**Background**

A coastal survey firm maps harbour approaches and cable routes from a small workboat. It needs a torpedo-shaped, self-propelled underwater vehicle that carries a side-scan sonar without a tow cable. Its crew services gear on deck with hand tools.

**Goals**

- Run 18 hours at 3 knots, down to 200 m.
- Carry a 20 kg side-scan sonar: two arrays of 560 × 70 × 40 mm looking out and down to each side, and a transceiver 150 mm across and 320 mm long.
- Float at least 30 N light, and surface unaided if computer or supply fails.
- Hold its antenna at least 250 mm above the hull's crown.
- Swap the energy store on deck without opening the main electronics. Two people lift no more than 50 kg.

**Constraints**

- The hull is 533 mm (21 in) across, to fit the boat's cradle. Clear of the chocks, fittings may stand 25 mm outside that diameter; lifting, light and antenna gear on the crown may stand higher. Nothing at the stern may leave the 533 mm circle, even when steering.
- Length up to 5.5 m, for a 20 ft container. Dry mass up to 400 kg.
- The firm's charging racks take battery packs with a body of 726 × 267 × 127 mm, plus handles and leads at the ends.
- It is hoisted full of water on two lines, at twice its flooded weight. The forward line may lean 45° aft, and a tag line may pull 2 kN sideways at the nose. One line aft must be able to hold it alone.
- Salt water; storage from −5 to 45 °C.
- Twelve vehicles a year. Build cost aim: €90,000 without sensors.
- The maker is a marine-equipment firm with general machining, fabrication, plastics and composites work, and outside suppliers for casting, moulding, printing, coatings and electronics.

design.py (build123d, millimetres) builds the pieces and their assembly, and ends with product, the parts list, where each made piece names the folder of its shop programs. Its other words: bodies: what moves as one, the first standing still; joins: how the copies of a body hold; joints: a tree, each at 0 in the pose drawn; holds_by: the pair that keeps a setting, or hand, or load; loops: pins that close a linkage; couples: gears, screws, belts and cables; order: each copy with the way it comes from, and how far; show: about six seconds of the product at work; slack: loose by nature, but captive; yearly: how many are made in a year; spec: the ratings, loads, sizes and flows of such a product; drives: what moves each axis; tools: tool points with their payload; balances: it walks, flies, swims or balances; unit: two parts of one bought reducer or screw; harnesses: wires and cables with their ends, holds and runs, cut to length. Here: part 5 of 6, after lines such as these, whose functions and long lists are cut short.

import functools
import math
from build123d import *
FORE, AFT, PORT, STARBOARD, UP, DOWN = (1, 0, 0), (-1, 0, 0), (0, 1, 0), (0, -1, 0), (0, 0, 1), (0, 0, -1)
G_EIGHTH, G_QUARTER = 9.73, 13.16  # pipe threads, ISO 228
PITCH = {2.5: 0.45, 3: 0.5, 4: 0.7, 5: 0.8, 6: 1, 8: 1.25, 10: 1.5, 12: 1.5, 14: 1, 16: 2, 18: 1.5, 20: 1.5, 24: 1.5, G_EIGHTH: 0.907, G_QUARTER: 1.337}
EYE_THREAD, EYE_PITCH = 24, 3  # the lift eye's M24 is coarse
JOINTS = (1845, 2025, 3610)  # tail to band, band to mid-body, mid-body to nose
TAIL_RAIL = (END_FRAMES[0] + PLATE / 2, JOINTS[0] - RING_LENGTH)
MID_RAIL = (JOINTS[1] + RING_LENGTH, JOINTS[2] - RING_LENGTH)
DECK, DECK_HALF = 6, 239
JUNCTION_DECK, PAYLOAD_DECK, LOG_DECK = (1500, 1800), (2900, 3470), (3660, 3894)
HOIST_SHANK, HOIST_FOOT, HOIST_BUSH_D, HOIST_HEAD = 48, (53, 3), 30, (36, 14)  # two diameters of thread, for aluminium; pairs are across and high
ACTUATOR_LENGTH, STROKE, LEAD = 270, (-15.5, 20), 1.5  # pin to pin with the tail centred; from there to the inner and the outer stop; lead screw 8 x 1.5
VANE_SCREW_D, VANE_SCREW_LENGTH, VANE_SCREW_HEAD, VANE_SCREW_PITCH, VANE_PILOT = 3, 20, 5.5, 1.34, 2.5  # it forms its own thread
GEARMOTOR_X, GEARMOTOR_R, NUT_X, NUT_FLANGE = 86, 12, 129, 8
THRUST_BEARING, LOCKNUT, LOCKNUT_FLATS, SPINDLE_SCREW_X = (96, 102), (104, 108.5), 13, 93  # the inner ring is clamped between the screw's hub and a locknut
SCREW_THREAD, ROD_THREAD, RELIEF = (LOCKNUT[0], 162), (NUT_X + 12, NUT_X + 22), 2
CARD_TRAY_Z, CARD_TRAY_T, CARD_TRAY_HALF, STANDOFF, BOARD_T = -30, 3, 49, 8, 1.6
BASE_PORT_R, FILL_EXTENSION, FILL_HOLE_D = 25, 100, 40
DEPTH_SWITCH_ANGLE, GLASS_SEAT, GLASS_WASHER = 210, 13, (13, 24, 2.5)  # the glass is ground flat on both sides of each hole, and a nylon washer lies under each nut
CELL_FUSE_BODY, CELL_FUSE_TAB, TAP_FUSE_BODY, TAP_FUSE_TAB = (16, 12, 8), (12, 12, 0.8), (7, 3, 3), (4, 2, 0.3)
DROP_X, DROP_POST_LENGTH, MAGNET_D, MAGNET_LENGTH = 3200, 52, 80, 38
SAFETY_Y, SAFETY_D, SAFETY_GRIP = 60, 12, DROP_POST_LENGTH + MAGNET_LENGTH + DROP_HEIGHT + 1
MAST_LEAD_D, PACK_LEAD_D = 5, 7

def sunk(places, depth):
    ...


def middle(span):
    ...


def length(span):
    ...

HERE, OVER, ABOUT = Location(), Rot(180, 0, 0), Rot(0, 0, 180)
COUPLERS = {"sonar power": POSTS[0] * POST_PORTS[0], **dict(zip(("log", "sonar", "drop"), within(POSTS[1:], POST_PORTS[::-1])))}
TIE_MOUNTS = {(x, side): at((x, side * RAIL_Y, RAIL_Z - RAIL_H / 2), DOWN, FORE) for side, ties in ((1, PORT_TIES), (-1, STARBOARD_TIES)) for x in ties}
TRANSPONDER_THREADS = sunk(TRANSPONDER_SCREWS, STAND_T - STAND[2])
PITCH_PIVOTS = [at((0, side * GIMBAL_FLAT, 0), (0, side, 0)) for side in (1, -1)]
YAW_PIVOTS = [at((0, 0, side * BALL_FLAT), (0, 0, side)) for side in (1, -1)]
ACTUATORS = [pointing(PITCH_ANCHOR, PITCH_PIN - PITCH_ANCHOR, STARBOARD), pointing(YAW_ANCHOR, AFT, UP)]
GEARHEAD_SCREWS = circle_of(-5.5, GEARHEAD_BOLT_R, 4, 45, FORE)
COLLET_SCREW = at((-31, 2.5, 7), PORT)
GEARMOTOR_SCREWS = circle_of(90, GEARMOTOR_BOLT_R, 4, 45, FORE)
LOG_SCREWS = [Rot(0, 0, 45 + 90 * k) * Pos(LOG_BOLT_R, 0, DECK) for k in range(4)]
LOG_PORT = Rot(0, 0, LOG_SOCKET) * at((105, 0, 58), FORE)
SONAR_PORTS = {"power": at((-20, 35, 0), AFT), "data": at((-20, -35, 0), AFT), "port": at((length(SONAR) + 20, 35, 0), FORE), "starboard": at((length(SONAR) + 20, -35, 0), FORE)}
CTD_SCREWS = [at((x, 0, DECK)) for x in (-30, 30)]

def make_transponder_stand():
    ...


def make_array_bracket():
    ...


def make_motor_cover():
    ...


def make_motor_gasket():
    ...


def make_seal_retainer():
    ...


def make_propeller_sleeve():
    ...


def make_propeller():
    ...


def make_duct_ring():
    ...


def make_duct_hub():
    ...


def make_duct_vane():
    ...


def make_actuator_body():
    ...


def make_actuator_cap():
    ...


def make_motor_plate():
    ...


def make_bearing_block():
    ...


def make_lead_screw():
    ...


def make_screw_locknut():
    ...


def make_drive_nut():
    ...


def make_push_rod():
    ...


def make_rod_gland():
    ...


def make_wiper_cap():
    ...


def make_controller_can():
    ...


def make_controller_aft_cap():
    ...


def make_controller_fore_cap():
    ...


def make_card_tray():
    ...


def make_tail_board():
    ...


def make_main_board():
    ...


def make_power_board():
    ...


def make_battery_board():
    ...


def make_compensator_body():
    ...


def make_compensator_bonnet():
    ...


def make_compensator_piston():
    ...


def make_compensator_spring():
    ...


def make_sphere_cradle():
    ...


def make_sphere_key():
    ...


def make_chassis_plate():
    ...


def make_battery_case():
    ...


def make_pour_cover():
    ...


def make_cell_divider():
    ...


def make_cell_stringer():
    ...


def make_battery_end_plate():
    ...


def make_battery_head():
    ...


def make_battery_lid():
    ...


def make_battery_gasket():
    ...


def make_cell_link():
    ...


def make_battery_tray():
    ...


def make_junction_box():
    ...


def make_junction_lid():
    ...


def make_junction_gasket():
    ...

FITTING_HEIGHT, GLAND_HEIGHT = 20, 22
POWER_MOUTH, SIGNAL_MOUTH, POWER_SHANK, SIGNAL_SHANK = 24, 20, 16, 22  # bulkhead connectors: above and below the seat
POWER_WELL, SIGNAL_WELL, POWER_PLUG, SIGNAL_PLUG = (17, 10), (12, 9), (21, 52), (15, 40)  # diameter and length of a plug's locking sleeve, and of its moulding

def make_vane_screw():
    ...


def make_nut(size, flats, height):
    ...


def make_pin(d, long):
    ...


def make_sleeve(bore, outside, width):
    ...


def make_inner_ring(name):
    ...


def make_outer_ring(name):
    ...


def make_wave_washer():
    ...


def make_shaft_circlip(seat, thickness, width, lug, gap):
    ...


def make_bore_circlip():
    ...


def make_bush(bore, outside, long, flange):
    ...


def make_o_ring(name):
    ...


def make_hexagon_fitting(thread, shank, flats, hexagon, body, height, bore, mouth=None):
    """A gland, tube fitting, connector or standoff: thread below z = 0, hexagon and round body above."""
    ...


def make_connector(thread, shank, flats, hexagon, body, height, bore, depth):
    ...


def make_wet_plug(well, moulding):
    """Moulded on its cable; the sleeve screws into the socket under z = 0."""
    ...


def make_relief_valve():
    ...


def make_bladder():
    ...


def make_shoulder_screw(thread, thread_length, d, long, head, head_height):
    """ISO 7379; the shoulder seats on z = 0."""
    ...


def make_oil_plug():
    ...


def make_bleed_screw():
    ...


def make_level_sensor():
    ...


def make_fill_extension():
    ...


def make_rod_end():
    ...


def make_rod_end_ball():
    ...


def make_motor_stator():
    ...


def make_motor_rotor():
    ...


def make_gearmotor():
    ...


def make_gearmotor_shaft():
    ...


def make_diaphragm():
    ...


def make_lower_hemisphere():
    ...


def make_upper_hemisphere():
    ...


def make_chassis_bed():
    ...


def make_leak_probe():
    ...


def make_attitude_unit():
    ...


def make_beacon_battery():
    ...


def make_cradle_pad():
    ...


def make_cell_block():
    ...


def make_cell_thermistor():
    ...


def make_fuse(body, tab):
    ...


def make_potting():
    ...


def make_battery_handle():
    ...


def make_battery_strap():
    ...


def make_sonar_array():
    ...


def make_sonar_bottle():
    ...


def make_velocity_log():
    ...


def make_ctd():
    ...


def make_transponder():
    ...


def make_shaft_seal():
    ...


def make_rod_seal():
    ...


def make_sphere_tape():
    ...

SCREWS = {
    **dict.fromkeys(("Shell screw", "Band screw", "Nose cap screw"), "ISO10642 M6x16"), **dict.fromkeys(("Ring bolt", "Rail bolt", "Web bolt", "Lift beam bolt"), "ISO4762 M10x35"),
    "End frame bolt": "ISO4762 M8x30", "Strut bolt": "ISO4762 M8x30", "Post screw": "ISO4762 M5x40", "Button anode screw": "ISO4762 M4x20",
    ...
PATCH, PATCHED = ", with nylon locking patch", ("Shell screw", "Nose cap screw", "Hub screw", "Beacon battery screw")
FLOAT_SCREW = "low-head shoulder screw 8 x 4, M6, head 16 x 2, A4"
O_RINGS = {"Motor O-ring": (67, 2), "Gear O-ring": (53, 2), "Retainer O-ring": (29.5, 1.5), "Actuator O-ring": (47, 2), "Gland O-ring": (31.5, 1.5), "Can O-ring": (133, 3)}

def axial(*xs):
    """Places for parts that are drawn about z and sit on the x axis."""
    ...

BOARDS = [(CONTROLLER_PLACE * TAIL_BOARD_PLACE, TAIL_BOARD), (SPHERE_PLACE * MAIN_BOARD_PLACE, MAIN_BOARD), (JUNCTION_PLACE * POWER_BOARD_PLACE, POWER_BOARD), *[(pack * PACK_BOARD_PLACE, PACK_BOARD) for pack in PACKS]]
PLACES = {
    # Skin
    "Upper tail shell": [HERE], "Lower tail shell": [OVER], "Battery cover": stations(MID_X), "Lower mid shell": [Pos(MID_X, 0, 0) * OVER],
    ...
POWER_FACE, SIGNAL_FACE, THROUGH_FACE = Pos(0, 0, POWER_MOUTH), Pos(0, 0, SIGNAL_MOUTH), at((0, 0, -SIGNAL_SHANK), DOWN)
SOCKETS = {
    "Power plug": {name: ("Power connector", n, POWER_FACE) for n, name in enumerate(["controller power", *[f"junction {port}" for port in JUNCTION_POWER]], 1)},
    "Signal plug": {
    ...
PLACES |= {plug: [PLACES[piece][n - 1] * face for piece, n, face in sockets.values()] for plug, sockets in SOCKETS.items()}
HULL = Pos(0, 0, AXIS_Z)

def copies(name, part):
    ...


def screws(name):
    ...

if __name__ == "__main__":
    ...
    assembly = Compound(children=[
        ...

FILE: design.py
        *copies("Propeller sleeve", make_propeller_sleeve()),  # Propeller sleeve
        *copies("Propeller", make_propeller()),  # Propeller
        *copies("Duct ring", make_duct_ring()),  # Duct ring
        *copies("Duct hub", make_duct_hub()),  # Duct hub
        *copies("Motor stator", make_motor_stator()),  # Motor stator
        *copies("Motor rotor", make_motor_rotor()),  # Motor rotor
        *copies("Motor bearing inner", make_inner_ring("6001")),  # Motor bearing inner
        *copies("Motor bearing outer", make_outer_ring("6001")),  # Motor bearing outer
        *copies("Wave washer", make_wave_washer()),  # Wave washer
        *copies("Output bearing inner", make_inner_ring("6002")),  # Output bearing inner
        *copies("Output bearing outer", make_outer_ring("6002")),  # Output bearing outer
        *copies("Shaft circlip", make_shaft_circlip(14.3, 1, 2.2, 3.6, 3.3)),  # Shaft circlip
        *copies("Shaft seal", make_shaft_seal()),  # Shaft seal
        *copies("Seal retainer", make_seal_retainer()),  # Seal retainer
        *copies("Motor O-ring", make_o_ring("Motor O-ring")),  # Motor O-ring
        *copies("Gear O-ring", make_o_ring("Gear O-ring")),  # Gear O-ring
        *copies("Retainer O-ring", make_o_ring("Retainer O-ring")),  # Retainer O-ring
        *copies("Motor gasket", make_motor_gasket()),  # Motor gasket
        *copies("Motor cover", make_motor_cover()),  # Motor cover
        *screws("Motor cover screw"),  # Motor cover screw
        *screws("Drive screw"),  # Drive screw
        *screws("Housing screw"),  # Housing screw
        *screws("Gearhead screw"),  # Gearhead screw
        *screws("Retainer screw"),  # Retainer screw
        *screws("Hub screw"),  # Hub screw
        *screws("Collet screw"),  # Collet screw
        *screws("Shaft set screw"),  # Shaft set screw
        *screws("Propeller set screw"),  # Propeller set screw
        *copies("Propeller screw", make_shoulder_screw(6, 11, 8, 25.2, 13, 5.5)),  # Propeller screw
        *copies("Duct vane", make_duct_vane()),  # Duct vane
        *copies("Vane screw", make_vane_screw()),  # Vane screw
        *copies("Large tube fitting", make_hexagon_fitting(G_QUARTER, 9, 17, 6, 16, FITTING_HEIGHT, 9)),  # Large tube fitting
        *copies("Oil plug", make_oil_plug()),  # Oil plug
        *copies("Port plug", make_oil_plug()),  # Port plug
        *copies("Bleed screw", make_bleed_screw()),  # Bleed screw
        *copies("Relief valve", make_relief_valve()),  # Relief valve
        *copies("Level sensor", make_level_sensor()),  # Level sensor
        *copies("Fill extension", make_fill_extension()),  # Fill extension
        *copies("Fill coupling", make_hexagon_fitting(G_EIGHTH, 7, 14, 6, 11, 28, 5, 3)),  # Fill coupling
        *copies("Actuator body", make_actuator_body()),  # Actuator body
        *copies("Actuator cap", make_actuator_cap()),  # Actuator cap
        *copies("Motor plate", make_motor_plate()),  # Motor plate
        *copies("Bearing block", make_bearing_block()),  # Bearing block
        *copies("Lead screw", make_lead_screw()),  # Lead screw
        *copies("Drive nut", make_drive_nut()),  # Drive nut
        *copies("Push rod", make_push_rod()),  # Push rod
        *copies("Rod gland", make_rod_gland()),  # Rod gland
        *copies("Wiper cap", make_wiper_cap()),  # Wiper cap
        *copies("Gearmotor", make_gearmotor()),  # Gearmotor
        *copies("Gearmotor shaft", make_gearmotor_shaft()),  # Gearmotor shaft
        *copies("Thrust bearing inner", make_inner_ring("698")),  # Thrust bearing inner
        *copies("Thrust bearing outer", make_outer_ring("698")),  # Thrust bearing outer
        *copies("Bearing spacer", make_sleeve(8.1, 11, 2)),  # Bearing spacer
        *copies("Screw locknut", make_screw_locknut()),  # Screw locknut
        *copies("Bore circlip", make_bore_circlip()),  # Bore circlip
        *copies("Actuator O-ring", make_o_ring("Actuator O-ring")),  # Actuator O-ring
        *copies("Gland O-ring", make_o_ring("Gland O-ring")),  # Gland O-ring
        *copies("Rod seal", make_rod_seal()),  # Rod seal
        *copies("Guide pin", make_pin(4, 70)),  # Guide pin
        *copies("Position probe", make_pin(3, 76)),  # Position probe
        *copies("Probe magnet", make_pin(4, 2)),  # Probe magnet
        *copies("Rod end", make_rod_end()),  # Rod end
        *copies("Rod end ball", make_rod_end_ball()),  # Rod end ball
        *copies("Rod end nut", make_nut(6, 10, 3)),  # Rod end nut
        *screws("Rod end screw"),  # Rod end screw
        *copies("Anchor bush", make_bush(6, 8, 10, 12)),  # Anchor bush
        *screws("End cap screw"),  # End cap screw
        *screws("Cartridge screw"),  # Cartridge screw
        *screws("Gearmotor screw"),  # Gearmotor screw
        *screws("Gland screw"),  # Gland screw
        *screws("Lead screw set screw"),  # Lead screw set screw
        *copies("Tube fitting", make_hexagon_fitting(G_EIGHTH, 6, 13, 6, 12, FITTING_HEIGHT, 6)),  # Tube fitting
        *copies("Controller can", make_controller_can()),  # Controller can
        *copies("Controller aft cap", make_controller_aft_cap()),  # Controller aft cap
        *copies("Controller fore cap", make_controller_fore_cap()),  # Controller fore cap
        *copies("Card tray", make_card_tray()),  # Card tray
        *copies("Can O-ring", make_o_ring("Can O-ring")),  # Can O-ring
        *screws("Can screw"),  # Can screw
        *screws("Card tray screw"),  # Card tray screw
        *copies("Compensator body", make_compensator_body()),  # Compensator body
        *copies("Compensator bonnet", make_compensator_bonnet()),  # Compensator bonnet
        *copies("Compensator piston", make_compensator_piston()),  # Compensator piston
        *copies("Diaphragm", make_diaphragm()),  # Diaphragm
        *copies("Compensator spring", make_compensator_spring()),  # Compensator spring
        *screws("Bonnet screw"),  # Bonnet screw
        *screws("Compensator bolt"),  # Compensator bolt
        *copies("Tail board", make_tail_board()),  # Tail board
        *copies("Main board", make_main_board()),  # Main board
        *copies("Power board", make_power_board()),  # Power board
        *copies("Battery board", make_battery_board()),  # Battery board
        *copies("Standoff", make_hexagon_fitting(3, 6, 5.5, STANDOFF, 5, STANDOFF, 3, 6)),  # Standoff
        *screws("Board screw"),  # Board screw
        *copies("Power connector", make_connector(18, POWER_SHANK, 24, 8, 21, POWER_MOUTH, *POWER_WELL)),  # Power connector
        *copies("Signal connector", make_connector(12, SIGNAL_SHANK, 19, 6, 16, SIGNAL_MOUTH, *SIGNAL_WELL)),  # Signal connector
        *copies("Power plug", make_wet_plug(POWER_WELL, POWER_PLUG)),  # Power plug
        *copies("Signal plug", make_wet_plug(SIGNAL_WELL, SIGNAL_PLUG)),  # Signal plug
        *copies("Sphere cradle", make_sphere_cradle()),  # Sphere cradle
        *screws("Cradle screw"),  # Cradle screw
        *copies("Cradle pad", make_cradle_pad()),  # Cradle pad
        *copies("Sphere key", make_sphere_key()),  # Sphere key
        *copies("Beacon battery", make_beacon_battery()),  # Beacon battery
        *screws("Beacon battery screw"),  # Beacon battery screw
        *copies("Lower hemisphere", make_lower_hemisphere()),  # Lower hemisphere
        *copies("Upper hemisphere", make_upper_hemisphere()),  # Upper hemisphere
        *copies("Vacuum port", make_hexagon_fitting(12, SIGNAL_SHANK, 19, 5, 14, 10, 5, 3)),  # Vacuum port
        *copies("Sphere tape", make_sphere_tape()),  # Sphere tape
        *copies("Connector nut", make_nut(12, 18, 6)),  # Connector nut
        *copies("Connector washer", make_sleeve(*GLASS_WASHER)),  # Connector washer
        *copies("Depth switch", make_hexagon_fitting(12, SIGNAL_SHANK, 19, 6, 17, 24, 4, 3)),  # Depth switch
        *copies("Chassis plate", make_chassis_plate()),  # Chassis plate
        *copies("Chassis bed", make_chassis_bed()),  # Chassis bed
        *copies("Leak probe", make_leak_probe()),  # Leak probe
        *copies("Attitude unit", make_attitude_unit()),  # Attitude unit
        *screws("Attitude unit screw"),  # Attitude unit screw
        *copies("Battery tray", make_battery_tray()),  # Battery tray
        *screws("Tray screw"),  # Tray screw
        *copies("Battery strap", make_battery_strap()),  # Battery strap
        *copies("Battery case", make_battery_case()),  # Battery case
        *copies("Battery end plate", make_battery_end_plate()),  # Battery end plate
        *copies("Battery head", make_battery_head()),  # Battery head
        *copies("Battery lid", make_battery_lid()),  # Battery lid
        *copies("Battery gasket", make_battery_gasket()),  # Battery gasket
        *copies("Potting", make_potting()),  # Potting
        *copies("Cell block", make_cell_block()),  # Cell block
        *copies("Cell link", make_cell_link()),  # Cell link
        *copies("Cell divider", make_cell_divider()),  # Cell divider
        *copies("Cell stringer", make_cell_stringer()),  # Cell stringer
        *copies("Cell fuse", make_fuse(CELL_FUSE_BODY, CELL_FUSE_TAB)),  # Cell fuse
        *copies("Tap fuse", make_fuse(TAP_FUSE_BODY, TAP_FUSE_TAB)),  # Tap fuse
        *copies("Pour cover", make_pour_cover()),  # Pour cover
        *copies("Cell thermistor", make_cell_thermistor()),  # Cell thermistor
        *copies("Battery gland", make_hexagon_fitting(12, 8, 15, 3.5, 15, GLAND_HEIGHT, PACK_LEAD_D)),  # Battery gland
        *copies("Pack bladder", make_bladder()),  # Pack bladder
        *copies("Pack vent", make_relief_valve()),  # Pack vent
        *screws("Battery lid screw"),  # Battery lid screw
        *copies("Battery handle", make_battery_handle()),  # Battery handle
        *screws("Lid handle screw"),  # Lid handle screw
        *screws("End handle screw"),  # End handle screw
        *copies("Junction box", make_junction_box()),  # Junction box
        *copies("Junction gasket", make_junction_gasket()),  # Junction gasket
        *copies("Junction lid", make_junction_lid()),  # Junction lid
        *screws("Junction lid screw"),  # Junction lid screw
        *screws("Junction bolt"),  # Junction bolt
        *copies("Array bracket", make_array_bracket()),  # Array bracket
        *screws("Bracket screw"),  # Bracket screw
        *copies("Sonar array", make_sonar_array()),  # Sonar array
        *screws("Array screw"),  # Array screw
        *copies("Sonar bottle", make_sonar_bottle()),  # Sonar bottle
        *copies("Velocity log", make_velocity_log()),  # Velocity log
        *screws("Log screw"),  # Log screw
        *copies("CTD", make_ctd()),  # CTD
        *screws("CTD screw"),  # CTD screw
        *copies("Transponder stand", make_transponder_stand()),  # Transponder stand
        *screws("Stand screw"),  # Stand screw
        *copies("Transponder", make_transponder()),  # Transponder
        *screws("Transponder screw"),  # Transponder screw
    ])


# ======================================================================================================
# Product


def of(name, *numbers):
    """Copies of a piece: those of the given numbers, or all."""
    return [f"{name}-{n}" for n in numbers or range(1, len(PLACES[name]) + 1)]


def share(name, k, shares=2):
    """The copies of a piece that belong to the k-th of several like sub-assemblies."""
    each = len(PLACES[name]) // shares
    return of(name)[k * each:(k + 1) * each]


def every(*names):
    return [copy for name in names for copy in of(name)]


def place_of(copy):
    name, _, number = copy.rpartition("-")
    return PLACES[name][int(number) - 1]


def point(place, *offset):
    """A point in the product's frame."""
    return [round(v, 3) for v in (HULL * place * Pos(*(offset or (0, 0, 0)))).position]


def heading(place, way=UP):
    return [round(v, 6) for v in (place * Pos(*way)).position - place.position]


def put(what, way=UP, travel=60):
    return {"put": [what] if isinstance(what, str) else what, "from": list(way), "travel": travel}


def drive_in(what, travel=None):
    """Steps that put screws or fittings in along their own axes."""
    by_way = {}
    for copy in what:
        by_way.setdefault((copy.rpartition("-")[0], tuple(heading(place_of(copy)))), []).append(copy)
    return [put(same, way, travel or float(SCREWS[name].split("x")[1]) + 2) for (name, way), same in by_way.items()]


def group(name, first, *steps):
    return {"group": name, "steps": [{"put": [first]}, *steps]}


def made(material, finish, *names, **more):
    return {name: {"folder": name.lower().replace(" ", "_"), "material": material, "finish": finish, **more} for name in names}


def bought(what, material, finish, grams, **more):
    return {"bought": what, "material": material, "finish": finish, "grams": grams, **more}


def threads(places, size, depth, male=False, pitch=None):
    return [{"male": male, "d": size, "pitch": pitch or PITCH[size], "from": list(p.position), "to": list((p * Pos(0, 0, -depth)).position)} for p in places]


def stud(size, depth):
    return threads([HERE], size, depth, male=True)


def wells(well, *faces):
    """The threads that take the locking sleeves of wet-mate plugs."""
    return threads(faces, *well, pitch=1)


def plugs(*sockets):
    return [f"{plug}-{list(named).index(socket) + 1}" for socket in sockets for plug, named in SOCKETS.items() if socket in named]


def plug_in(*sockets, way=()):
    """way: the moves by which a plug leaves the hull once it is out of its socket."""
    return [{"put": [plug], "path": [[12 * v for v in heading(place_of(plug))], *way]} for plug in plugs(*sockets)]


ALLOY, SHEET_ALLOY, STAINLESS, ACETAL = "aluminium 6061-T6", "aluminium 5052-H32", "stainless steel 316", "acetal (POM)"
YELLOW, NAVY, BLACK = "#f6d81c plastic", "#16203c paint", "black anodised"
MOTOR_NAME = "frameless torque motor 70 x 18, bore 40, 1.25 N m, Hall sensors, wound for 30 V, 4000 rpm, 18 A"
GEARHEAD_NAME = "planetary gearbox 52 mm, 10:1, 14.7 N m, 6 arcmin, collet input, keyed output"
GEARMOTOR_NAME = "planetary gear motor 24 mm, 24 V, 400 rpm, 0.24 N m, 0.8 A"
ROD_END_NAME = "rod end M6, male, right-hand, bore 6, stainless, PTFE lined"
HOIST_NAME = "swivel hoist ring M24 x 48, stainless, 2 t in any direction"
SPHERE_NAME = "glass instrument sphere 432 mm, drilled for connectors"
STROBE_NAME = "submersible LED strobe with its own cell and pressure switch"

PIECES = {
    **made("ASA", YELLOW, "Upper tail shell", "Lower tail shell", "Battery cover", "Lower mid shell", "Upper nose shell", "Lower nose shell", "Nose cap"),
    **made(SHEET_ALLOY, BLACK, "Band"),
    **made(SHEET_ALLOY, "aluminium", "Mast bridge", "Battery tray", "Card tray"),
    **made(ALLOY, "aluminium", "Clamp half", "Joining ring", "Tail rail", "Mid rail", "Nose rail", "Tail strut", "Nose strut", "Lift frame", "Battery frame", "End frame", "Nose frame", "Nose bulkhead", "Bail bar", "Junction deck",
           "Log deck", "Tail deck", "Array bracket", "Tail yoke", "Tail arm", "Support arm", "Pitch horn", "Yaw bracket", "Anchor block", "Motor cover", "Interface plate", "Motor plate", "Bearing block",
           "Chassis plate", "Battery lid", "Junction lid", "Lift beam", "Nose web", "Connector post", "Anchor spacer", "Mid web", "Tail web", "Sphere cradle", "Transponder stand"),
    **made(ALLOY, BLACK, "Tail hoop", "Motor housing", "Gear housing", "Bearing retainer", "Actuator body", "Actuator cap", "Controller can", "Controller aft cap", "Controller fore cap", "Compensator body", "Junction box"),
    **made(ALLOY, BLACK, "Gimbal ring", threads=threads(PITCH_PIVOTS, 8, 9)),
    **made(ALLOY, BLACK, "Coupling body", threads=threads(YAW_PIVOTS, 8, 11)),
    **made(STAINLESS, "stainless steel", "Nose bail", "Saddle strap", "Seal retainer", "Propeller shaft", "Propeller sleeve", "Trim weight"),
    **made("stainless steel 303", "stainless steel", "Motor shaft"),
    **made(STAINLESS, "stainless steel", "Pivot pin", threads=threads(axial(-2), 8, 6.5, male=True)),
    **made(STAINLESS, "stainless steel", "Safety pin", threads=threads(axial(-2), 8, 7, male=True)),
    **made(ALLOY, "aluminium", "Payload deck", threads=threads([Pos(DROP_X - middle(PAYLOAD_DECK), SAFETY_Y, 0)], 8, DECK)),
    **made(STAINLESS, "stainless steel", "Push rod", threads=threads(axial(NUT_X + 22), 14, 8, male=True)),
    **made("stainless steel 303", "stainless steel", "Lead screw", threads=threads(axial(SCREW_THREAD[1]), 8, length(SCREW_THREAD), male=True, pitch=LEAD)),
    **made("stainless steel 303", "stainless steel", "Screw locknut", threads=threads(axial(LOCKNUT[1]), 8, length(LOCKNUT), pitch=LEAD)),
    **made("phosphor bronze", "bronze", "Drive nut", threads=threads(axial(NUT_X + 12), 8, 12, pitch=LEAD) + threads(axial(NUT_X + 22), 14, 8)),
    **made("mild steel S235", "zinc steel", "Drop weight"),
    **made("stainless steel 304", "stainless steel", "Compensator spring", "Kick spring"),
    **made(ACETAL, "black plastic", "Rod gland", "Wiper cap", "Compensator bonnet", "Compensator piston", "Drop post", "Saddle"),
    **made("ABS", "white plastic", "Cell divider", "Cell stringer"),
    **made("PVC", "#1c1f26 plastic", "Mast foot", "Mast tube", "Mast head", "Radome"),
    **made("PVC", "grey plastic", "Battery case", "Battery end plate", "Battery head", "Pour cover", "Sphere key"),
    **made("ABS", NAVY, "Duct ring", "Duct hub", "Duct vane"),
    **made("aluminium A356", "black paint", "Propeller"),
    **made("foam", "#e8d5ae plastic", "Foam block", "Tail foam", "Side foam", "Belly foam", "Trim foam", "Tail liner"),
    **made("rubber NBR", "black rubber", "Motor gasket", "Battery gasket", "Junction gasket"),
    **made("copper", "copper", "Cell link"),
    **made("FR4", "green", "Tail board", "Main board", "Power board", "Battery board"),
    **{name: {"bought": size + PATCH if name in PATCHED else size, "material": STAINLESS, "finish": "stainless steel"} for name, size in SCREWS.items()},

    **{name: {"bought": f"ORING {bore}x{cord}", "material": "rubber NBR"} for name, (bore, cord) in O_RINGS.items()},
    **{name: {"bought": size, "material": STAINLESS, "finish": "stainless steel"}
       for name, size in {"Ring dowel": "ISO2338 6x16", "Guide pin": "ISO2338 4x70", "Rod end nut": "ISO4035 M6",
                          "Switch nut": "ISO4035 M20x1.5", "Shore socket nut": "ISO4035 M24x1.5"}.items()},
    **{f"{name} bearing {ring}": {"bought": f"BEARING {size}"} for name, size in (("Output", 6002), ("Thrust", 698)) for ring in ("inner", "outer")},
    **{f"Motor bearing {ring}": bought("ball bearing 6001 C3, 12 x 28 x 8", "steel", "steel", grams) for ring, grams in (("inner", 7), ("outer", 15))},
    "Probe magnet": {"bought": "MAGNET 4x2"},
    "Motor stator": bought(MOTOR_NAME, "laminated silicon steel, copper", "copper", 274),
    "Motor rotor": bought(MOTOR_NAME, "steel ring with neodymium magnets", "nickel", 112),
    "Gearhead": bought(GEARHEAD_NAME, "stainless steel and aluminium", "steel", 330, threads=threads(sunk(GEARHEAD_SCREWS, 17.5), 4, 10)),
    "Gearhead pinion": bought(GEARHEAD_NAME, "case-hardened steel", "steel", 40, threads=threads(sunk([COLLET_SCREW], 3), 3, 7)),
    "Gearhead carrier": bought(GEARHEAD_NAME, "case-hardened steel", "steel", 80),
    "Gearmotor": bought(GEARMOTOR_NAME, "steel", "steel", 115, threads=threads(sunk(GEARMOTOR_SCREWS, 4), 2.5, 5)),
    "Gearmotor shaft": bought(GEARMOTOR_NAME, "steel", "steel", 2),
    "Position probe": bought("linear Hall position sensor, absolute, 40 mm, 3.3 V, with leads", STAINLESS, "stainless steel", 5),
    "Rod end": bought(ROD_END_NAME, STAINLESS, "stainless steel", 13.6, threads=threads(axial(-14), 6, 22, male=True)),
    "Rod end ball": bought(ROD_END_NAME, STAINLESS, "chrome", 5.4),
    "Anchor pin": bought("shoulder screw 6 x 20, M5, ISO 7379, A4, with locking patch", STAINLESS, "stainless steel", 6, threads=stud(5, 9.5)),
    "Propeller screw": bought("shoulder screw 8 x 25, M6, ISO 7379, A4, with locking patch", STAINLESS, "stainless steel", 17, threads=stud(6, 11)),
    **dict.fromkeys(("Shell shoulder screw", "Mid shell screw"), bought(FLOAT_SCREW + PATCH, STAINLESS, "stainless steel", 6.5, threads=stud(6, 9.5))),
    "Cover screw": bought(FLOAT_SCREW, STAINLESS, "stainless steel", 6.5, threads=stud(6, 9.5)),
    "Vane screw": bought("countersunk thread-forming screw for plastics 3 x 20, A4, hexalobular T8", STAINLESS, "stainless steel", 0.9,
                         threads=threads(sunk([HERE], 2), VANE_SCREW_D, VANE_SCREW_LENGTH - 2, True, -VANE_SCREW_PITCH)),
    "Gearhead key": bought("parallel key DIN 6885 B 4 x 4 x 14", "steel C45", "steel", 1.8),
    "Anchor bush": bought("flanged plain bush 6 x 8 x 10, flange 12, acetal with PTFE, for use under water", ACETAL, "dark grey plastic", 0.4),
    "Pivot bush": bought("flanged plain bush 10 x 12 x 10, flange 18, acetal with PTFE, for use under water", ACETAL, "dark grey plastic", 0.7),
    "Shaft seal": bought("rotary shaft seal 14 x 26 x 7, type A, nbr", "rubber NBR", "black rubber", 5.5),
    "Rod seal": bought("hydraulic rod seal 14 x 22 x 5, polyurethane u-cup, 400 bar", "polyurethane 93 shore a", "blue", 1.1),
    "Shaft circlip": bought("circlip DIN 471 for a 15 mm shaft", "spring steel", "blackened steel", 0.7, flexible=True),
    "Wave washer": bought("wave washer 22 x 27.5 x 0.3 for a 28 mm bearing, 40 N", "spring steel", "blackened steel", 0.5, flexible=True),
    "Bore circlip": bought("circlip DIN 472 for a 19 mm bore", "spring steel", "blackened steel", 0.8, flexible=True),
    "Bearing spacer": bought("inner ring spacer 8 x 11 x 2", STAINLESS, "stainless steel", 0.7),
    "Diaphragm": bought("rolling diaphragm, cylinder 100, piston 90, fabric-reinforced", "rubber NBR", "black rubber", 25),
    "Tube fitting": bought("compression tube fitting G1/8, 6 mm tube", STAINLESS, "stainless steel", 18, threads=stud(G_EIGHTH, 6)),
    "Large tube fitting": bought("compression tube fitting G1/4, 10 mm tube", STAINLESS, "stainless steel", 32, threads=stud(G_QUARTER, 9)),
    **dict.fromkeys(("Oil plug", "Port plug"), bought("screw plug DIN908 G1/8, A4, with seal, hexagon socket 5", STAINLESS, "stainless steel", 7, threads=stud(G_EIGHTH, 8))),
    "Bleed screw": bought("sealing screw M4 x 4 with O-ring, A4, hexagon socket 2.5", STAINLESS, "stainless steel", 1.4, threads=stud(4, 4)),
    "Fill extension": bought("extension nipple G1/8 male to female, 100 long, with seal", STAINLESS, "stainless steel", 118, threads=stud(G_EIGHTH, 7) + threads([Pos(0, 0, FILL_EXTENSION)], G_EIGHTH, 9)),
    "Level sensor": bought("submersible linear position sensor with sprung plunger, 60 mm, M12 x 1.5, 3.3 V, 300 m, with lead", STAINLESS, "stainless steel", 95, threads=stud(12, 8)),
    "Relief valve": bought("relief valve G1/8, opens at 0.5 bar, with seal", STAINLESS, "stainless steel", 17, threads=stud(G_EIGHTH, 7)),
    "Pack vent": bought("relief valve G1/8, opens at 0.2 bar, with seal", STAINLESS, "stainless steel", 17, threads=stud(G_EIGHTH, 7)),
    "Fill coupling": bought("self-sealing quick coupling nipple G1/8, with seal", STAINLESS, "stainless steel", 22, threads=stud(G_EIGHTH, 7)),
    "Pack bladder": bought("compensating bellows 100 x 60, 0.27 L, nitrile, on a G1/8 swivel stem", "rubber NBR", "black rubber", 70, threads=stud(G_EIGHTH, 7)),
    "Battery gland": bought("cable gland M12 x 1.5, stainless, IP68", STAINLESS, "stainless steel", 20, threads=stud(12, 8)),
    "Mast gland": bought("cable gland M12 x 1.5, long thread, stainless, 30 bar", STAINLESS, "stainless steel", 23, threads=stud(12, 15)),
    "Power connector": bought("wet-mate bulkhead connector, 6 contacts, 30 A, M18 x 1.5, with O-ring", "stainless steel and neoprene", "black plastic", 75, threads=stud(18, POWER_SHANK) + wells(POWER_WELL, POWER_FACE)),
    "Signal connector": bought("wet-mate bulkhead connector, 8 contacts, 5 A, M12 x 1.5, with O-ring", "stainless steel and neoprene", "black plastic", 40, threads=stud(12, SIGNAL_SHANK) + wells(SIGNAL_WELL, SIGNAL_FACE)),
    "Through connector": bought("wet-mate through connector, 8 contacts, 5 A, M16", "stainless steel and neoprene", "black plastic", 55, threads=stud(16, SIGNAL_SHANK) + wells(SIGNAL_WELL, SIGNAL_FACE, THROUGH_FACE)),
    "Power plug": bought("wet-mate cable plug, 6 contacts, 30 A, 6 mm2, 700 bar, with locking sleeve", "stainless steel and neoprene", "black plastic", 45, threads=threads([HERE], POWER_WELL[0], POWER_WELL[1] - 1, True, 1)),
    "Signal plug": bought("wet-mate cable plug, 8 contacts, 5 A, 700 bar, with locking sleeve", "stainless steel and neoprene", "black plastic", 18, threads=threads([HERE], SIGNAL_WELL[0], SIGNAL_WELL[1] - 1, True, 1)),
    "Depth switch": bought("absolute pressure switch with sealed reference, M12 x 1.5 with O-ring and leads, closes above 1.4 bar absolute, bears 40 bar, 60 V 1 A", STAINLESS, "stainless steel", 50, threads=stud(12, SIGNAL_SHANK)),
    "Leak probe": bought("leak probe, two electrodes in a pad 16 x 4, with leads", "epoxy", "blue", 1),
    "Chassis bed": bought("neutral-cure silicone adhesive, as a bead", "silicone", "grey rubber", 25),
    "Connector washer": {"bought": "NYLON M12"},
    "Vacuum port": bought("vacuum port M12 x 1.5 with cap and O-ring", "titanium", "stainless steel", 25, threads=stud(12, SIGNAL_SHANK)),
    "Connector nut": {"bought": "ISO4035 M12x1.5", "material": STAINLESS, "finish": "stainless steel"},
    "Standoff": bought("board standoff M3 x 8 with a 6 mm stud, brass", "brass", "nickel", 1.8, threads=stud(3, 6) + threads([Pos(0, 0, STANDOFF)], 3, 6)),
    "Lower hemisphere": bought(SPHERE_NAME + ", lower half", "glass", "clear", 8600),
    "Upper hemisphere": bought(SPHERE_NAME + ", upper half", "glass", "clear", 8600),
    "Sphere tape": bought("butyl sealing tape, 40 wide", "rubber", "black rubber", 70),
    "Attitude unit": bought("attitude and heading reference unit, RS-232, 5 V 1 W", "aluminium", "orange paint", 200),
    "Beacon battery": bought("lithium primary battery pack, 4 x CR123A, 12 V 1.5 Ah, with PTC protection, in a flanged case with lead", "ABS", "blue plastic", 85),
    "Cradle pad": bought("edge cushion profile for 6 mm plate, 60 long, EPDM 60 Shore A", "rubber EPDM", "black rubber", 14),
    "Cell block": bought("lithium-polymer pouch cell block, 3.7 V, 140 Ah, pressure tolerant", "copper and aluminium foil", "aluminium", 3950),
    "Cell thermistor": bought("NTC thermistor 10k, epoxy coated, with leads", "epoxy", "black plastic", 0.3),
    "Cell fuse": bought("strip fuse 25 A, time-lag, 58 V, breaks 2000 A, solid-filled, with copper weld tabs", "copper", "orange plastic", 5),
    "Tap fuse": bought("solid-body fuse 1 A, 63 V, fast, with solder tabs", "copper", "green plastic", 0.2),
    "Potting": bought("polyurethane potting resin, poured", "polyurethane resin", "#b8862c plastic", 1420),
    "Battery strap": bought("polyester webbing strap 38 mm with cam buckle, 5 kN", "fabric", "black fabric", 120),
    "Battery handle": bought("bridge handle, 112 centres, counterbored for M5, 1000 N", "aluminium", BLACK, 105),
    "Tie mount": bought("cable tie mount 19 x 19, for bonding", "PA6", "black plastic", 1),
    "Lift eye": bought(HOIST_NAME, STAINLESS, "stainless steel", 786),
    "Lift eye collar": bought(HOIST_NAME, STAINLESS, "stainless steel", 260),
    "Lift eye bolt": bought(HOIST_NAME, STAINLESS, "stainless steel", 464, threads=threads([HERE], EYE_THREAD, HOIST_SHANK, True, EYE_PITCH)),  # zinc paste on thread and seat; 200 N m, with the bail folded aside
    "Anode": bought("zinc disc anode 70 x 20", "zinc", "zinc", 530),
    "Button anode": bought("zinc button anode 15 x 14", "zinc", "zinc", 16),
    "Release magnet": bought("permanent holding magnet with release coil 80 x 38, 900 N without current, 24 V 10 W pulse, potted, with lead", "steel", "nickel", 1300, threads=threads([OVER], 8, 15)),
    "Main switch": bought("sealed rotary switch M20, two poles, off - charge - run, 60 V 1 A, 300 m, with lead", STAINLESS, "stainless steel", 110, threads=stud(20, 30)),
    "Shore socket": bought("wet-mate shore socket M24 with dummy cap and lead, 60 V 30 A and four Ethernet contacts", STAINLESS, "stainless steel", 200, threads=stud(24, 30)),
    "Antenna": bought("combined GNSS, radio and satellite smart antenna 54 x 18 with beacon mode, RS-232, 9 to 32 V, 3 W, with lead", "ceramic and plastics", "white plastic", 90),
    "Strobe": bought(STROBE_NAME, "acetal", "black plastic", 130, threads=threads([OVER], 6, 11)),
    "Strobe dome": bought(STROBE_NAME, "polycarbonate", "white plastic", 20),
    "Sonar array": bought("side-scan sonar array, 455 kHz, 560 long, with lead", "potted ceramic", "black plastic", 4200),
    "Sonar bottle": bought("side-scan sonar transceiver in its pressure housing, 30 V 60 W", "aluminium", "dark grey paint", 8500, threads=wells(SIGNAL_WELL, *SONAR_PORTS.values())),
    "Velocity log": bought("Doppler velocity log, 300 kHz, RS-232, 30 V 8 W", "aluminium", "#b02a20 paint", 12400, threads=threads(sunk(LOG_SCREWS, DECK), 6, 13) + wells(SIGNAL_WELL, LOG_PORT)),
    "CTD": bought("conductivity, temperature and depth sensor, RS-232, 30 V 2 W", "titanium", "grey plastic", 900, threads=threads(sunk(CTD_SCREWS, DECK), 6, 12) + wells(SIGNAL_WELL, SIGNAL_FACE)),
    "Transponder": bought("acoustic tracking transponder with its own battery", "aluminium", "dark grey paint", 1800, threads=threads(TRANSPONDER_THREADS, 6, 12)),
}

AXES = ("pitch", "yaw")
ACTUATOR_CASE = ("Actuator body", "Actuator cap", "Motor plate", "Bearing block", "Rod gland", "Wiper cap", "Gearmotor", "Thrust bearing outer", "Bore circlip", "Actuator O-ring", "Gland O-ring", "Rod seal",
                 "Guide pin", "Position probe", "Anchor bush", "End cap screw", "Cartridge screw", "Gearmotor screw", "Gland screw")
ACTUATOR_SPINDLE = ("Lead screw", "Gearmotor shaft", "Thrust bearing inner", "Bearing spacer", "Screw locknut", "Lead screw set screw")
ACTUATOR_ROD = ("Drive nut", "Push rod", "Probe magnet", "Rod end", "Rod end nut")
BODIES = {
    "hull": of("End frame"),
    "gimbal": every("Gimbal ring", "Support arm", "Pitch horn", "Gimbal screw", "Support screw", "Yaw anchor screw") + of("Pivot pin", 1, 2) + of("Pivot bush", 3, 4) + ["Anchor block-2", "Anchor pin-2", "Rod end ball-1", "Rod end screw-1"]
              + ["Button anode-3", "Button anode screw-3"],
    "thruster": every("Coupling body", "Motor housing", "Interface plate", "Gearhead", "Gear housing", "Bearing retainer", "Duct ring", "Duct hub", "Duct vane", "Vane screw", "Motor stator", "Motor bearing outer", "Wave washer",
                      "Output bearing outer", "Shaft seal", "Seal retainer", "Motor O-ring", "Gear O-ring", "Retainer O-ring", "Motor gasket", "Motor cover", "Motor cover screw", "Drive screw", "Housing screw",
                      "Gearhead screw", "Retainer screw", "Hub screw", "Yaw bracket", "Yaw bracket screw") + of("Pivot pin", 3, 4) + ["Large tube fitting-1", "Oil plug-3", "Rod end ball-2", "Rod end screw-2"]
                + ["Button anode-4", "Button anode screw-4"],
    "rotor": every("Motor shaft", "Motor rotor", "Motor bearing inner", "Gearhead pinion", "Collet screw"),
    "propeller": every("Propeller shaft", "Propeller sleeve", "Propeller", "Gearhead carrier", "Gearhead key", "Output bearing inner", "Shaft circlip", "Shaft set screw", "Propeller set screw", "Propeller screw"),
    **{f"{axis} actuator": [c for name in ACTUATOR_CASE for c in share(name, k)] + [f"{name}-{k + 1}" for name in ("Tube fitting", "Oil plug", "Port plug", "Bleed screw", "Button anode", "Button anode screw")] for k, axis in enumerate(AXES)},
    **{f"{axis} spindle": [f"{name}-{k + 1}" for name in ACTUATOR_SPINDLE] for k, axis in enumerate(AXES)},
    **{f"{axis} rod": [f"{name}-{k + 1}" for name in ACTUATOR_ROD] for k, axis in enumerate(AXES)},
    "eye collar": of("Lift eye collar"),
    "eye bail": of("Lift eye"),
}

JOINS = [
    *[[block, shell, "glue"] for block, shell in zip(of("Foam block"), [*["Battery cover-1"] * 6, "Upper nose shell-1"])], *[[block, "Upper tail shell-1", "glue"] for block in of("Tail foam")],
    ["Tail liner-1", "Upper tail shell-1", "glue"], ["Tail liner-2", "Lower tail shell-1", "glue"], *[[block, bar, "glue"] for block, bar in zip(of("Side foam"), of("Mid rail", 1, 2, 1, 2))],
    ["Trim foam-1", "Junction deck-1", "glue"], ["Belly foam-1", "Junction deck-1", "glue"], *[["Trim foam-2", web, "glue"] for web in of("Nose web")],
    *[[f"Ring dowel-{n}", f"Joining ring-{n}", "press"] for n in range(1, 7)],
    *[[f"Clamp half-{n}", f"Joining ring-{n}", "clamp"] for n in range(1, 7)],
    *[[f"Saddle strap-{n}", can, "clamp"] for n, can in enumerate(["Controller can-1"] * 2 + ["Sonar bottle-1"] * 2, 1)],
    ["Mast tube-1", "Mast foot-1", "glue"], ["Mast head-1", "Mast tube-1", "glue"], ["Radome-1", "Mast head-1", "glue"], ["Antenna-1", "Mast head-1", "glue"],
    *[[mount, f"{'Tail' if x < JOINTS[0] else 'Mid'} rail-{1 if side > 0 else 2}", "glue"] for mount, (x, side) in zip(of("Tie mount"), TIE_MOUNTS)],
    ["Drop weight-1", "Release magnet-1", "magnet"],  # it holds without current
    ["Chassis plate-1", "Chassis bed-1", "glue"], ["Chassis bed-1", "Lower hemisphere-1", "glue"], ["Leak probe-1", "Lower hemisphere-1", "glue"],
    ["Sphere tape-1", "Lower hemisphere-1", "glue"], ["Sphere tape-1", "Upper hemisphere-1", "glue"],  # the tape only seals; a vacuum holds the halves together
    *[[pad, cradle, "glue"] for k, cradle in enumerate(of("Sphere cradle")) for pad in share("Cradle pad", k)], *[[key, "Lower hemisphere-1", "glue"] for key in of("Sphere key")],
    *[[f"Pivot bush-{n}", seat, "press"] for n, seat in enumerate(["Tail arm-1", "Tail arm-2", "Gimbal ring-1", "Gimbal ring-1"], 1)],
    ["Motor stator-1", "Motor housing-1", "glue"], ["Motor rotor-1", "Motor shaft-1", "glue"], ["Gearhead pinion-1", "Motor shaft-1", "clamp"],
    *[[ring, "Motor shaft-1", "press"] for ring in of("Motor bearing inner")],
    ["Output bearing inner-1", "Propeller shaft-1", "press"], ["Output bearing outer-1", "Gear housing-1", "press"], ["Shaft seal-1", "Bearing retainer-1", "press"], ["Propeller sleeve-1", "Propeller-1", "glue"],
    *[[vane, other, "glue"] for vane in of("Duct vane") for other in ("Duct hub-1", "Duct ring-1")],  # solvent cement welds ABS to ABS
    *[[f"{a}-{n}", f"{b}-{n}", how] for n in (1, 2) for a, b, how in (
        ("Thrust bearing inner", "Lead screw", "press"), ("Thrust bearing outer", "Bearing block", "press"), ("Guide pin", "Bearing block", "press"), ("Position probe", "Bearing block", "glue"),
        ("Probe magnet", "Drive nut", "glue"), ("Anchor bush", "Actuator cap", "press"), ("Battery head", "Battery case", "glue"), ("Battery end plate", "Battery case", "glue"), ("Potting", "Battery case", "glue"),
        ("Pour cover", "Battery case", "glue"))],
    *[[bead, share("Cell block", k)[0], "glue"] for k, bead in enumerate(of("Cell thermistor"))],
    *[[block, f"Potting-{k + 1}", "glue"] for k in (0, 1) for block in share("Cell block", k)],
    *[[link, block, "weld"] for k in (0, 1) for n, link in enumerate(share("Cell link", k)) for block in share("Cell block", k)[n:n + 2]],  # ultrasonic welds on the terminals, 2 clear of the pouches
    *[[divider, stringer, "glue"] for k in (0, 1) for divider in share("Cell divider", k) for stringer in share("Cell stringer", k)],
    *[[fuse, share("Cell block", k)[-1], "weld"] for k, fuse in enumerate(of("Cell fuse"))],
    *[[fuse, tap, "solder"] for k in (0, 1) for fuse, tap in zip(share("Tap fuse", k), [share("Cell block", k)[0], *share("Cell link", k), share("Cell block", k)[-1]])],
    *[[strap, case, "tie"] for strap in of("Battery strap") for case in of("Battery case")],  # buckled round the packs and their tray
]


def board_steps(k, copy):
    return [*drive_in(share("Standoff", k, len(BOARDS)), 8), put(copy, heading(BOARDS[k][0]), 30), *drive_in(share("Board screw", k, len(BOARDS)))]


def anode_steps(n):
    return [*drive_in(of("Button anode", n), 5), *drive_in(of("Button anode screw", n))]


def actuator_steps(k):
    out, back, name = heading(ACTUATORS[k], FORE), heading(ACTUATORS[k], AFT), AXES[k]

    def its(*pieces):
        return [copy for piece in pieces for copy in share(piece, k)]

    return [
        group(f"{name} rod", *its("Drive nut"), put(its("Probe magnet"), back, 5), put(its("Push rod"), out, 12)),
        group(f"{name} cartridge", *its("Motor plate"), put(its("Gearmotor", "Gearmotor shaft"), back, 20), *drive_in(its("Gearmotor screw")), put(its("Lead screw"), out, 10), *drive_in(its("Lead screw set screw")),
              put(its("Bearing block"), out, 80), put(its("Thrust bearing inner", "Thrust bearing outer"), out, 70), put(its("Bore circlip", "Bearing spacer"), out, 65), put(its("Screw locknut"), out, 60),
              put(its("Guide pin"), out, 15), put(its("Position probe"), out, 80), put(f"@{name} rod", out, 45)),
        group(f"{name} actuator", *its("Actuator body"), put(f"@{name} cartridge", back, 240), *drive_in(its("Cartridge screw")),
              group(f"{name} gland", *its("Rod gland"), put(its("Gland O-ring"), back, 30), put(its("Rod seal"), out, 10)), put(f"@{name} gland", out, 80), put(its("Wiper cap"), out, 40), *drive_in(its("Gland screw")),
              group(f"{name} rod end", *its("Rod end nut"), put(its("Rod end", "Rod end ball"), out, 20)), put(f"@{name} rod end", out, 20), *drive_in([f"Tube fitting-{k + 1}", f"Oil plug-{k + 1}", *its("Port plug", "Bleed screw")], 10),
              group(f"{name} cap", *its("Actuator cap"), put(its("Actuator O-ring"), out, 10), *drive_in(its("Anchor bush"), 12)), put(f"@{name} cap", back, 12), *drive_in(its("End cap screw")),
              *anode_steps(k + 1), *([put("Pitch horn-1", AFT, 25), *drive_in(its("Rod end screw"))] if name == "pitch" else [])),
    ]


def battery_steps(k):
    def its(piece):
        return share(piece, k)

    floor, port, starboard = its("Cell stringer")
    return [
        group(f"cell stack {k + 1}", floor, put(its("Cell divider"), UP, 10), put(its("Cell block"), UP, 220), put(port, PORT, 10), put(starboard, STARBOARD, 10),
              put(its("Cell link") + its("Cell fuse"), UP, 10), put(its("Tap fuse"), UP, 10), put(its("Cell thermistor"), UP, 10)),
        group(f"battery {k + 1}", *its("Battery case"), put(its("Battery head"), AFT, 15), put(f"@cell stack {k + 1}", FORE, 650), put(its("Battery end plate"), FORE, 25), {"put": its("Potting"), "in_place": "poured"},
              put(its("Pour cover"), UP, 10), *board_steps(3 + k, *its("Battery board")), put(its("Battery gasket"), AFT, 10), put(its("Battery lid"), AFT, 10), *drive_in(its("Battery lid screw")), *drive_in(its("Pack vent") + its("Pack bladder"), 10),
              *drive_in(its("Battery handle"), 10), *drive_in(its("Lid handle screw") + its("End handle screw")), *drive_in([*its("Battery gland"), f"Oil plug-{5 + k}"], 10)),
    ]


def tie_mounts(span):
    return put([mount for mount, (x, _) in zip(of("Tie mount"), TIE_MOUNTS) if span[0] < x < span[1]], DOWN, 10)


def web_steps(name):
    return [put(f"{name}-1", PORT, 30), put(f"{name}-2", STARBOARD, 30), *drive_in(of(f"{name} screw"))]


def clamp_steps(k):
    upper, lower = share("Clamp half", k, len(JOINTS))
    return [put(upper, UP, 280), put(lower, DOWN, 280), *drive_in(share("Clamp bolt", k, len(JOINTS)))]


# The tail is filled through the compensator's coupling, and bled at its high points: the pitch actuator's barrel, the yaw actuator's crown, the motor's cover and last the controller's crown.
# Filling and bleeding the oil, pumping down the sphere and trimming in a tank are not listed as steps
ORDER = [
    # Propeller drive, duct and gimbal
    group("rotor", "Motor shaft-1", put("Motor rotor-1", AFT, 70), put(["Motor bearing inner-1", "Motor bearing outer-1"], AFT, 40), put(["Motor bearing inner-2", "Motor bearing outer-2"], FORE, 10),
          put("Gearhead pinion-1", AFT, 15), *drive_in(of("Collet screw"))),
    group("motor housing", "Motor housing-1", put("Motor stator-1", AFT, 45), put("Wave washer-1", AFT, 75), *drive_in(["Large tube fitting-1"], 12)),
    group("bearing retainer", "Bearing retainer-1", put("Retainer O-ring-1", FORE, 8), put("Shaft seal-1", AFT, 10)),
    group("drive", "Interface plate-1", put("Motor O-ring-1", FORE, 8), put("Gear O-ring-1", AFT, 8), put(every("Gearhead", "Gearhead carrier"), AFT, 10), *drive_in(of("Gearhead screw")),
          put("@rotor", FORE, 50), put("@motor housing", FORE, 75), put("Gearhead key-1", PORT, 10), put("Propeller shaft-1", AFT, 20), *drive_in(of("Shaft set screw")), put("Gear housing-1", AFT, 150), *drive_in(of("Housing screw")),
          put(every("Output bearing inner", "Output bearing outer"), AFT, 70), put("Shaft circlip-1", AFT, 60), put("@bearing retainer", AFT, 60), put("Seal retainer-1", AFT, 50), *drive_in(of("Retainer screw")),
          put("Motor gasket-1", UP, 10), put("Motor cover-1", UP, 10), *drive_in(of("Motor cover screw")), *drive_in(["Oil plug-3"], 10)),
    group("coupling body", "Coupling body-1", put("@drive", FORE, 175), *drive_in(of("Drive screw")), put("Yaw bracket-1", FORE, 20), *drive_in(of("Yaw bracket screw")), *anode_steps(4)),
    group("duct", "Duct hub-1", *drive_in(of("Duct vane"), 10), put("Duct ring-1", AFT, 70), *drive_in(of("Vane screw"), 22)),
    group("propeller", "Propeller-1", put("Propeller sleeve-1", FORE, 50)),
    *actuator_steps(0), *actuator_steps(1),
    group("gimbal", "Gimbal ring-1", *drive_in(of("Pivot bush", 3, 4), 12), put("Support arm-1", FORE, 30), *drive_in(of("Support screw")), *anode_steps(3), put("Anchor block-2", PORT, 10), *drive_in(of("Yaw anchor screw")),
          put("@coupling body", AFT, 120), put("Pivot pin-3", UP, 25), put("Pivot pin-4", DOWN, 25)),
    # Housings
    group("compensator", "Compensator body-1", put("Diaphragm-1", UP, 25), put("Compensator piston-1", UP, 25), put("Compensator spring-1", UP, 45), put("Compensator bonnet-1", UP, 90), *drive_in(of("Bonnet screw")),
          *drive_in(["Tube fitting-6", "Relief valve-1", "Fill extension-1", "Fill coupling-1"], 10), *drive_in(of("Level sensor"), 90)),
    group("controller front", "Controller fore cap-1", put("Can O-ring-2", AFT, 10), *drive_in(["Power connector-1", "Signal connector-1", of("Signal connector")[-1]], 25), *anode_steps(5)),
    group("controller", "Controller aft cap-1", put("Can O-ring-1", FORE, 10), *drive_in(["Large tube fitting-2", *of("Tube fitting", 3, 4, 5)], 12), put("Card tray-1", FORE, 20), *drive_in(of("Card tray screw")),
          *board_steps(0, "Tail board-1")),
    group("sphere top", "Upper hemisphere-1", *drive_in(of("Vacuum port"), 25), *drive_in(of("Connector washer")[-1:] + of("Connector nut")[-1:], 12)),
    group("sphere", "Lower hemisphere-1", put("Leak probe-1", UP, 210), {"put": of("Chassis bed"), "in_place": "poured"}, put("Chassis plate-1", UP, 115), *drive_in(of("Signal connector")[4:-1] + of("Depth switch"), 25),
          *drive_in(of("Connector washer")[:-1] + of("Connector nut")[:-1], 12), put("Attitude unit-1", UP, 30), *drive_in(of("Attitude unit screw")),
          put("Beacon battery-1", UP, 30), *drive_in(of("Beacon battery screw")), *[put(key, heading(place_of(key), FORE), 10) for key in of("Sphere key")],
          *board_steps(1, "Main board-1"), put("@sphere top", UP, 20), {"put": of("Sphere tape"), "in_place": "wound"}),
    group("junction box", "Junction box-1", *board_steps(2, "Power board-1"), *drive_in(of("Power connector")[1:] + of("Signal connector", 2, 3, 4), 25), put("Junction gasket-1", UP, 10), put("Junction lid-1", UP, 10),
          *drive_in(of("Junction lid screw")), *drive_in(["Oil plug-4"], 10)),
    *battery_steps(0), *battery_steps(1),
    group("mast", "Mast foot-1", *drive_in(of("Mast gland"), 10), put("Mast tube-1", UP, 20), put("Mast head-1", UP, 20), put("Antenna-1", UP, 10), put("Radome-1", UP, 30), put("Mast bridge-1", DOWN, 30), *drive_in(of("Mast screw")),
          put(every("Strobe", "Strobe dome"), UP, 10), *drive_in(of("Strobe screw"))),
    # Tail section
    group("tail deck", "Tail deck-1", put("CTD-1", DOWN, 25), *drive_in(of("CTD screw")), put(of("Saddle", 1, 2), UP, 10), *drive_in(share("Saddle screw", 0))),
    {"put": ["End frame-1"]}, put(of("Tail rail"), FORE, 10), put(of("Tail strut") + ["Anode-1"], AFT, 10), *drive_in(share("Rail bolt", 0) + of("End frame bolt")[:4] + ["Anode screw-1"]),
    put("Lift frame-1", FORE, 380), *drive_in(share("Frame screw", 0, 3)),
    put("Joining ring-1", FORE, 10), *drive_in(share("Ring bolt", 0, 4)), put("Lift beam-1", UP, 50), *drive_in(of("Lift beam bolt")), put("Ring dowel-1", FORE, 12), tie_mounts(TAIL_RAIL),
    put("Tail yoke-1", AFT, 10), *drive_in(of("Strut bolt")[:4]), put(of("Tail arm") + of("Anchor spacer"), AFT, 10), put("Anchor block-1", AFT, 10), *drive_in(every("Arm screw", "Pitch anchor screw")),
    {"put": ["@pitch actuator"], "path": [[0, -12, 0], [-20, 0, 0], [0, 0, -150]]}, *drive_in(["Anchor pin-1"], 31), put("Tail hoop-1", AFT, 110), *drive_in(of("Hoop screw")), *drive_in(of("Pivot bush", 1, 2), 12),
    put("@gimbal", AFT, 330), put("Pivot pin-1", PORT, 25), put("Pivot pin-2", STARBOARD, 25), *drive_in(of("Gimbal screw")),
    {"put": ["@yaw actuator"], "path": [[0, 0, 1], [0, 12, 27], [22, 0, 0], [0, 8, 8], [52, 0, 0], [0, 0, 100]]}, *drive_in(["Anchor pin-2"], 31), *drive_in(["Rod end screw-2"], 21),
    put("@duct", AFT, 130), *drive_in(of("Hub screw")), put("@propeller", AFT, 95), *drive_in(of("Propeller set screw"), 32), *drive_in(of("Propeller screw"), 50),
    put("@compensator", UP, 160), *drive_in(of("Compensator bolt")), put(of("Trim weight", 1, 2), UP, 160), *drive_in(of("Trim screw")[:4]), put("@tail deck", UP, 280), *drive_in(of("Tail deck screw")),
    put("Controller can-1", UP, 70), put("@controller", AFT, 160), put("@controller front", FORE, 25), *drive_in(of("Can screw")), *drive_in(["Oil plug-7"], 10),
    put(of("Saddle strap", 1, 2), UP, 95), *drive_in(share("Strap screw", 0)), put("@mast", UP, 250), *drive_in(of("Bridge screw")),
    *[group(f"cradle {k + 1}", cradle, *[put(pad, heading(place_of(pad), AFT), 15) for pad in share("Cradle pad", k)]) for k, cradle in enumerate(of("Sphere cradle"))],
    put("@cradle 2", DOWN, 10), *drive_in(share("Cradle screw", 1)), put("@sphere", UP, 320), put("@cradle 1", UP, 150), *drive_in(share("Cradle screw", 0)),
    put("Junction deck-1", DOWN, 10), *drive_in(share("Deck screw", 0, 3)), {"put": ["@junction box"], "path": [[0, 0, 5], [300, 0, 0]]}, *drive_in(of("Junction bolt")), put(["Trim foam-1", "Belly foam-1"], DOWN, 170),
    *plug_in("controller data", way=[[0, 0, 40], [200, 0, 0], [0, 0, 200]]), *plug_in("controller level", way=[[200, 0, 0], [0, 0, 200]]),
    *plug_in("sphere mast", way=[[-70, 0, 0], [0, 0, 350]]), *plug_in("sphere power", "sphere log", "sphere sonar", way=[[125, 0, 0], [0, 0, 350]]),
    *plug_in("controller power", "ctd", "sphere drop", "sphere tail", "sphere ctd", "junction tail", "junction sonar", "junction computer"), *web_steps("Tail web"),
    # Band, mid-body and nose
    group("band", "Band-1", put("Joining ring-2", AFT, 30), put("Joining ring-3", FORE, 30), *drive_in(of("Band screw")), put("Ring dowel-2", AFT, 12), put("Ring dowel-3", FORE, 12),
          *drive_in(every("Main switch", "Shore socket", "Switch nut", "Shore socket nut"), 50)),
    put("@band", FORE, 15), *clamp_steps(0), *plug_in("junction switch", "junction shore"),
    group("payload", "Payload deck-1", put(of("Saddle", 3, 4), UP, 10), *drive_in(share("Saddle screw", 1)), put(every("Array bracket", "Drop post"), DOWN, 10), put("Release magnet-1", DOWN, 10),
          *drive_in(every("Bracket screw", "Magnet bolt")), put("Sonar bottle-1", UP, 70), put(of("Saddle strap", 3, 4), UP, 95), *drive_in(share("Strap screw", 1))),
    group("mid-body", "Joining ring-4", put(of("Mid rail"), FORE, 10), *drive_in(share("Ring bolt", 1, 4)), put("Battery frame-1", FORE, 1270), put("Battery frame-2", FORE, 750), *drive_in(of("Frame screw")[4:]),
          put(of("Anode", 3, 4), AFT, 10), *drive_in(of("Anode screw", 3, 4)), put("Connector post-1", PORT, 30), put("Connector post-2", STARBOARD, 30), *drive_in(of("Post screw")), *drive_in(of("Through connector"), 25),
          put("Battery tray-1", UP, 460), *drive_in(of("Tray screw")), put("Joining ring-5", FORE, 10), *drive_in(share("Ring bolt", 2, 4)), put("Ring dowel-4", AFT, 12), put("Ring dowel-5", FORE, 12), tie_mounts(MID_RAIL), put(of("Side foam"), UP, 200),
          put("@payload", DOWN, 170), *drive_in(share("Deck screw", 1, 3)), *drive_in(of("Sonar array"), 20), *drive_in(of("Array screw"), 52),
          *plug_in(*[f"fore {line}" for line in COUPLERS], *[f"bottle {port}" for port in SONAR_PORTS]), *web_steps("Mid web")),
    put("@mid-body", FORE, 15), *clamp_steps(1), *plug_in(*[f"aft {line}" for line in COUPLERS]),
    group("log", "Log deck-1", {"put": ["Velocity log-1"], "path": [[0, 0, -90]]}, *drive_in(of("Log screw"))),
    group("transponder", "Transponder stand-1", put("Transponder-1", UP, 10), *drive_in(of("Transponder screw"))),
    group("nose", "Joining ring-6", put("Ring dowel-6", AFT, 12), put(of("Nose rail"), FORE, 10), *drive_in(share("Ring bolt", 3, 4)), put("Nose frame-1", FORE, 10), *drive_in(share("Rail bolt", 1)),
          put(every("Nose strut", "Nose web") + ["Anode-2"], FORE, 10), *drive_in(of("End frame bolt")[4:] + share("Web bolt", 0) + ["Anode screw-2"]),
          put("Nose bulkhead-1", FORE, 10), *drive_in(of("Strut bolt")[4:] + share("Web bolt", 1)),
          put("Trim weight-3", UP, 160), *drive_in(of("Trim screw")[4:]), put("@log", DOWN, 100), *drive_in(share("Deck screw", 2, 3)),
          put("Bail bar-1", FORE, 40), *drive_in(of("Bail bar bolt")), put("@transponder", UP, 220), *drive_in(of("Stand screw")), put("Trim foam-2", UP, 100),
          put("Nose cap-1", FORE, 130), *drive_in(of("Nose cap screw")), put("Nose bail-1", UP, 120), *drive_in(of("Bail screw"), 220)),
    put("@nose", FORE, 15), *clamp_steps(2), *plug_in("log", way=[[-140, 0, 0], [0, 0, 350]]),
    # Batteries and skin
    put(["@battery 1"], UP, 300), put(["@battery 2"], UP, 300), {"put": of("Battery strap"), "in_place": "tied"}, *plug_in(*[f"junction {lead} {n}" for n in (1, 2) for lead in ("plus", "return")], way=[[180, 0, 0], [0, 0, 170], [120, 0, 0], [0, 0, 200]]),
    group("lower tail shell", "Lower tail shell-1", put("Tail liner-2", UP, 200)), put("@lower tail shell", DOWN, 280), put(every("Lower mid shell", "Lower nose shell"), DOWN, 280),
    *drive_in(share("Shell screw", 1) + share("Shell shoulder screw", 1) + of("Mid shell screw"), 18),
    group("upper tail shell", "Upper tail shell-1", put(["Tail liner-1", *of("Tail foam")], DOWN, 270)), put("@upper tail shell", UP, 620),
    group("battery cover", "Battery cover-1", put(of("Foam block")[:-1], DOWN, 270)), put("@battery cover", UP, 280),
    group("upper nose shell", "Upper nose shell-1", put(of("Foam block")[-1], DOWN, 270)), put("@upper nose shell", UP, 280),
    *drive_in(share("Shell screw", 0) + share("Shell shoulder screw", 0) + of("Cover screw"), 18),
    put(every("Lift eye bolt", "Lift eye collar", "Lift eye"), UP, HOIST_SHANK + 2), group("drop weight", "Drop weight-1", put("Kick spring-1", UP, 25)), put("@drop weight", DOWN, 90), put("Safety pin-1", DOWN, 170),
]
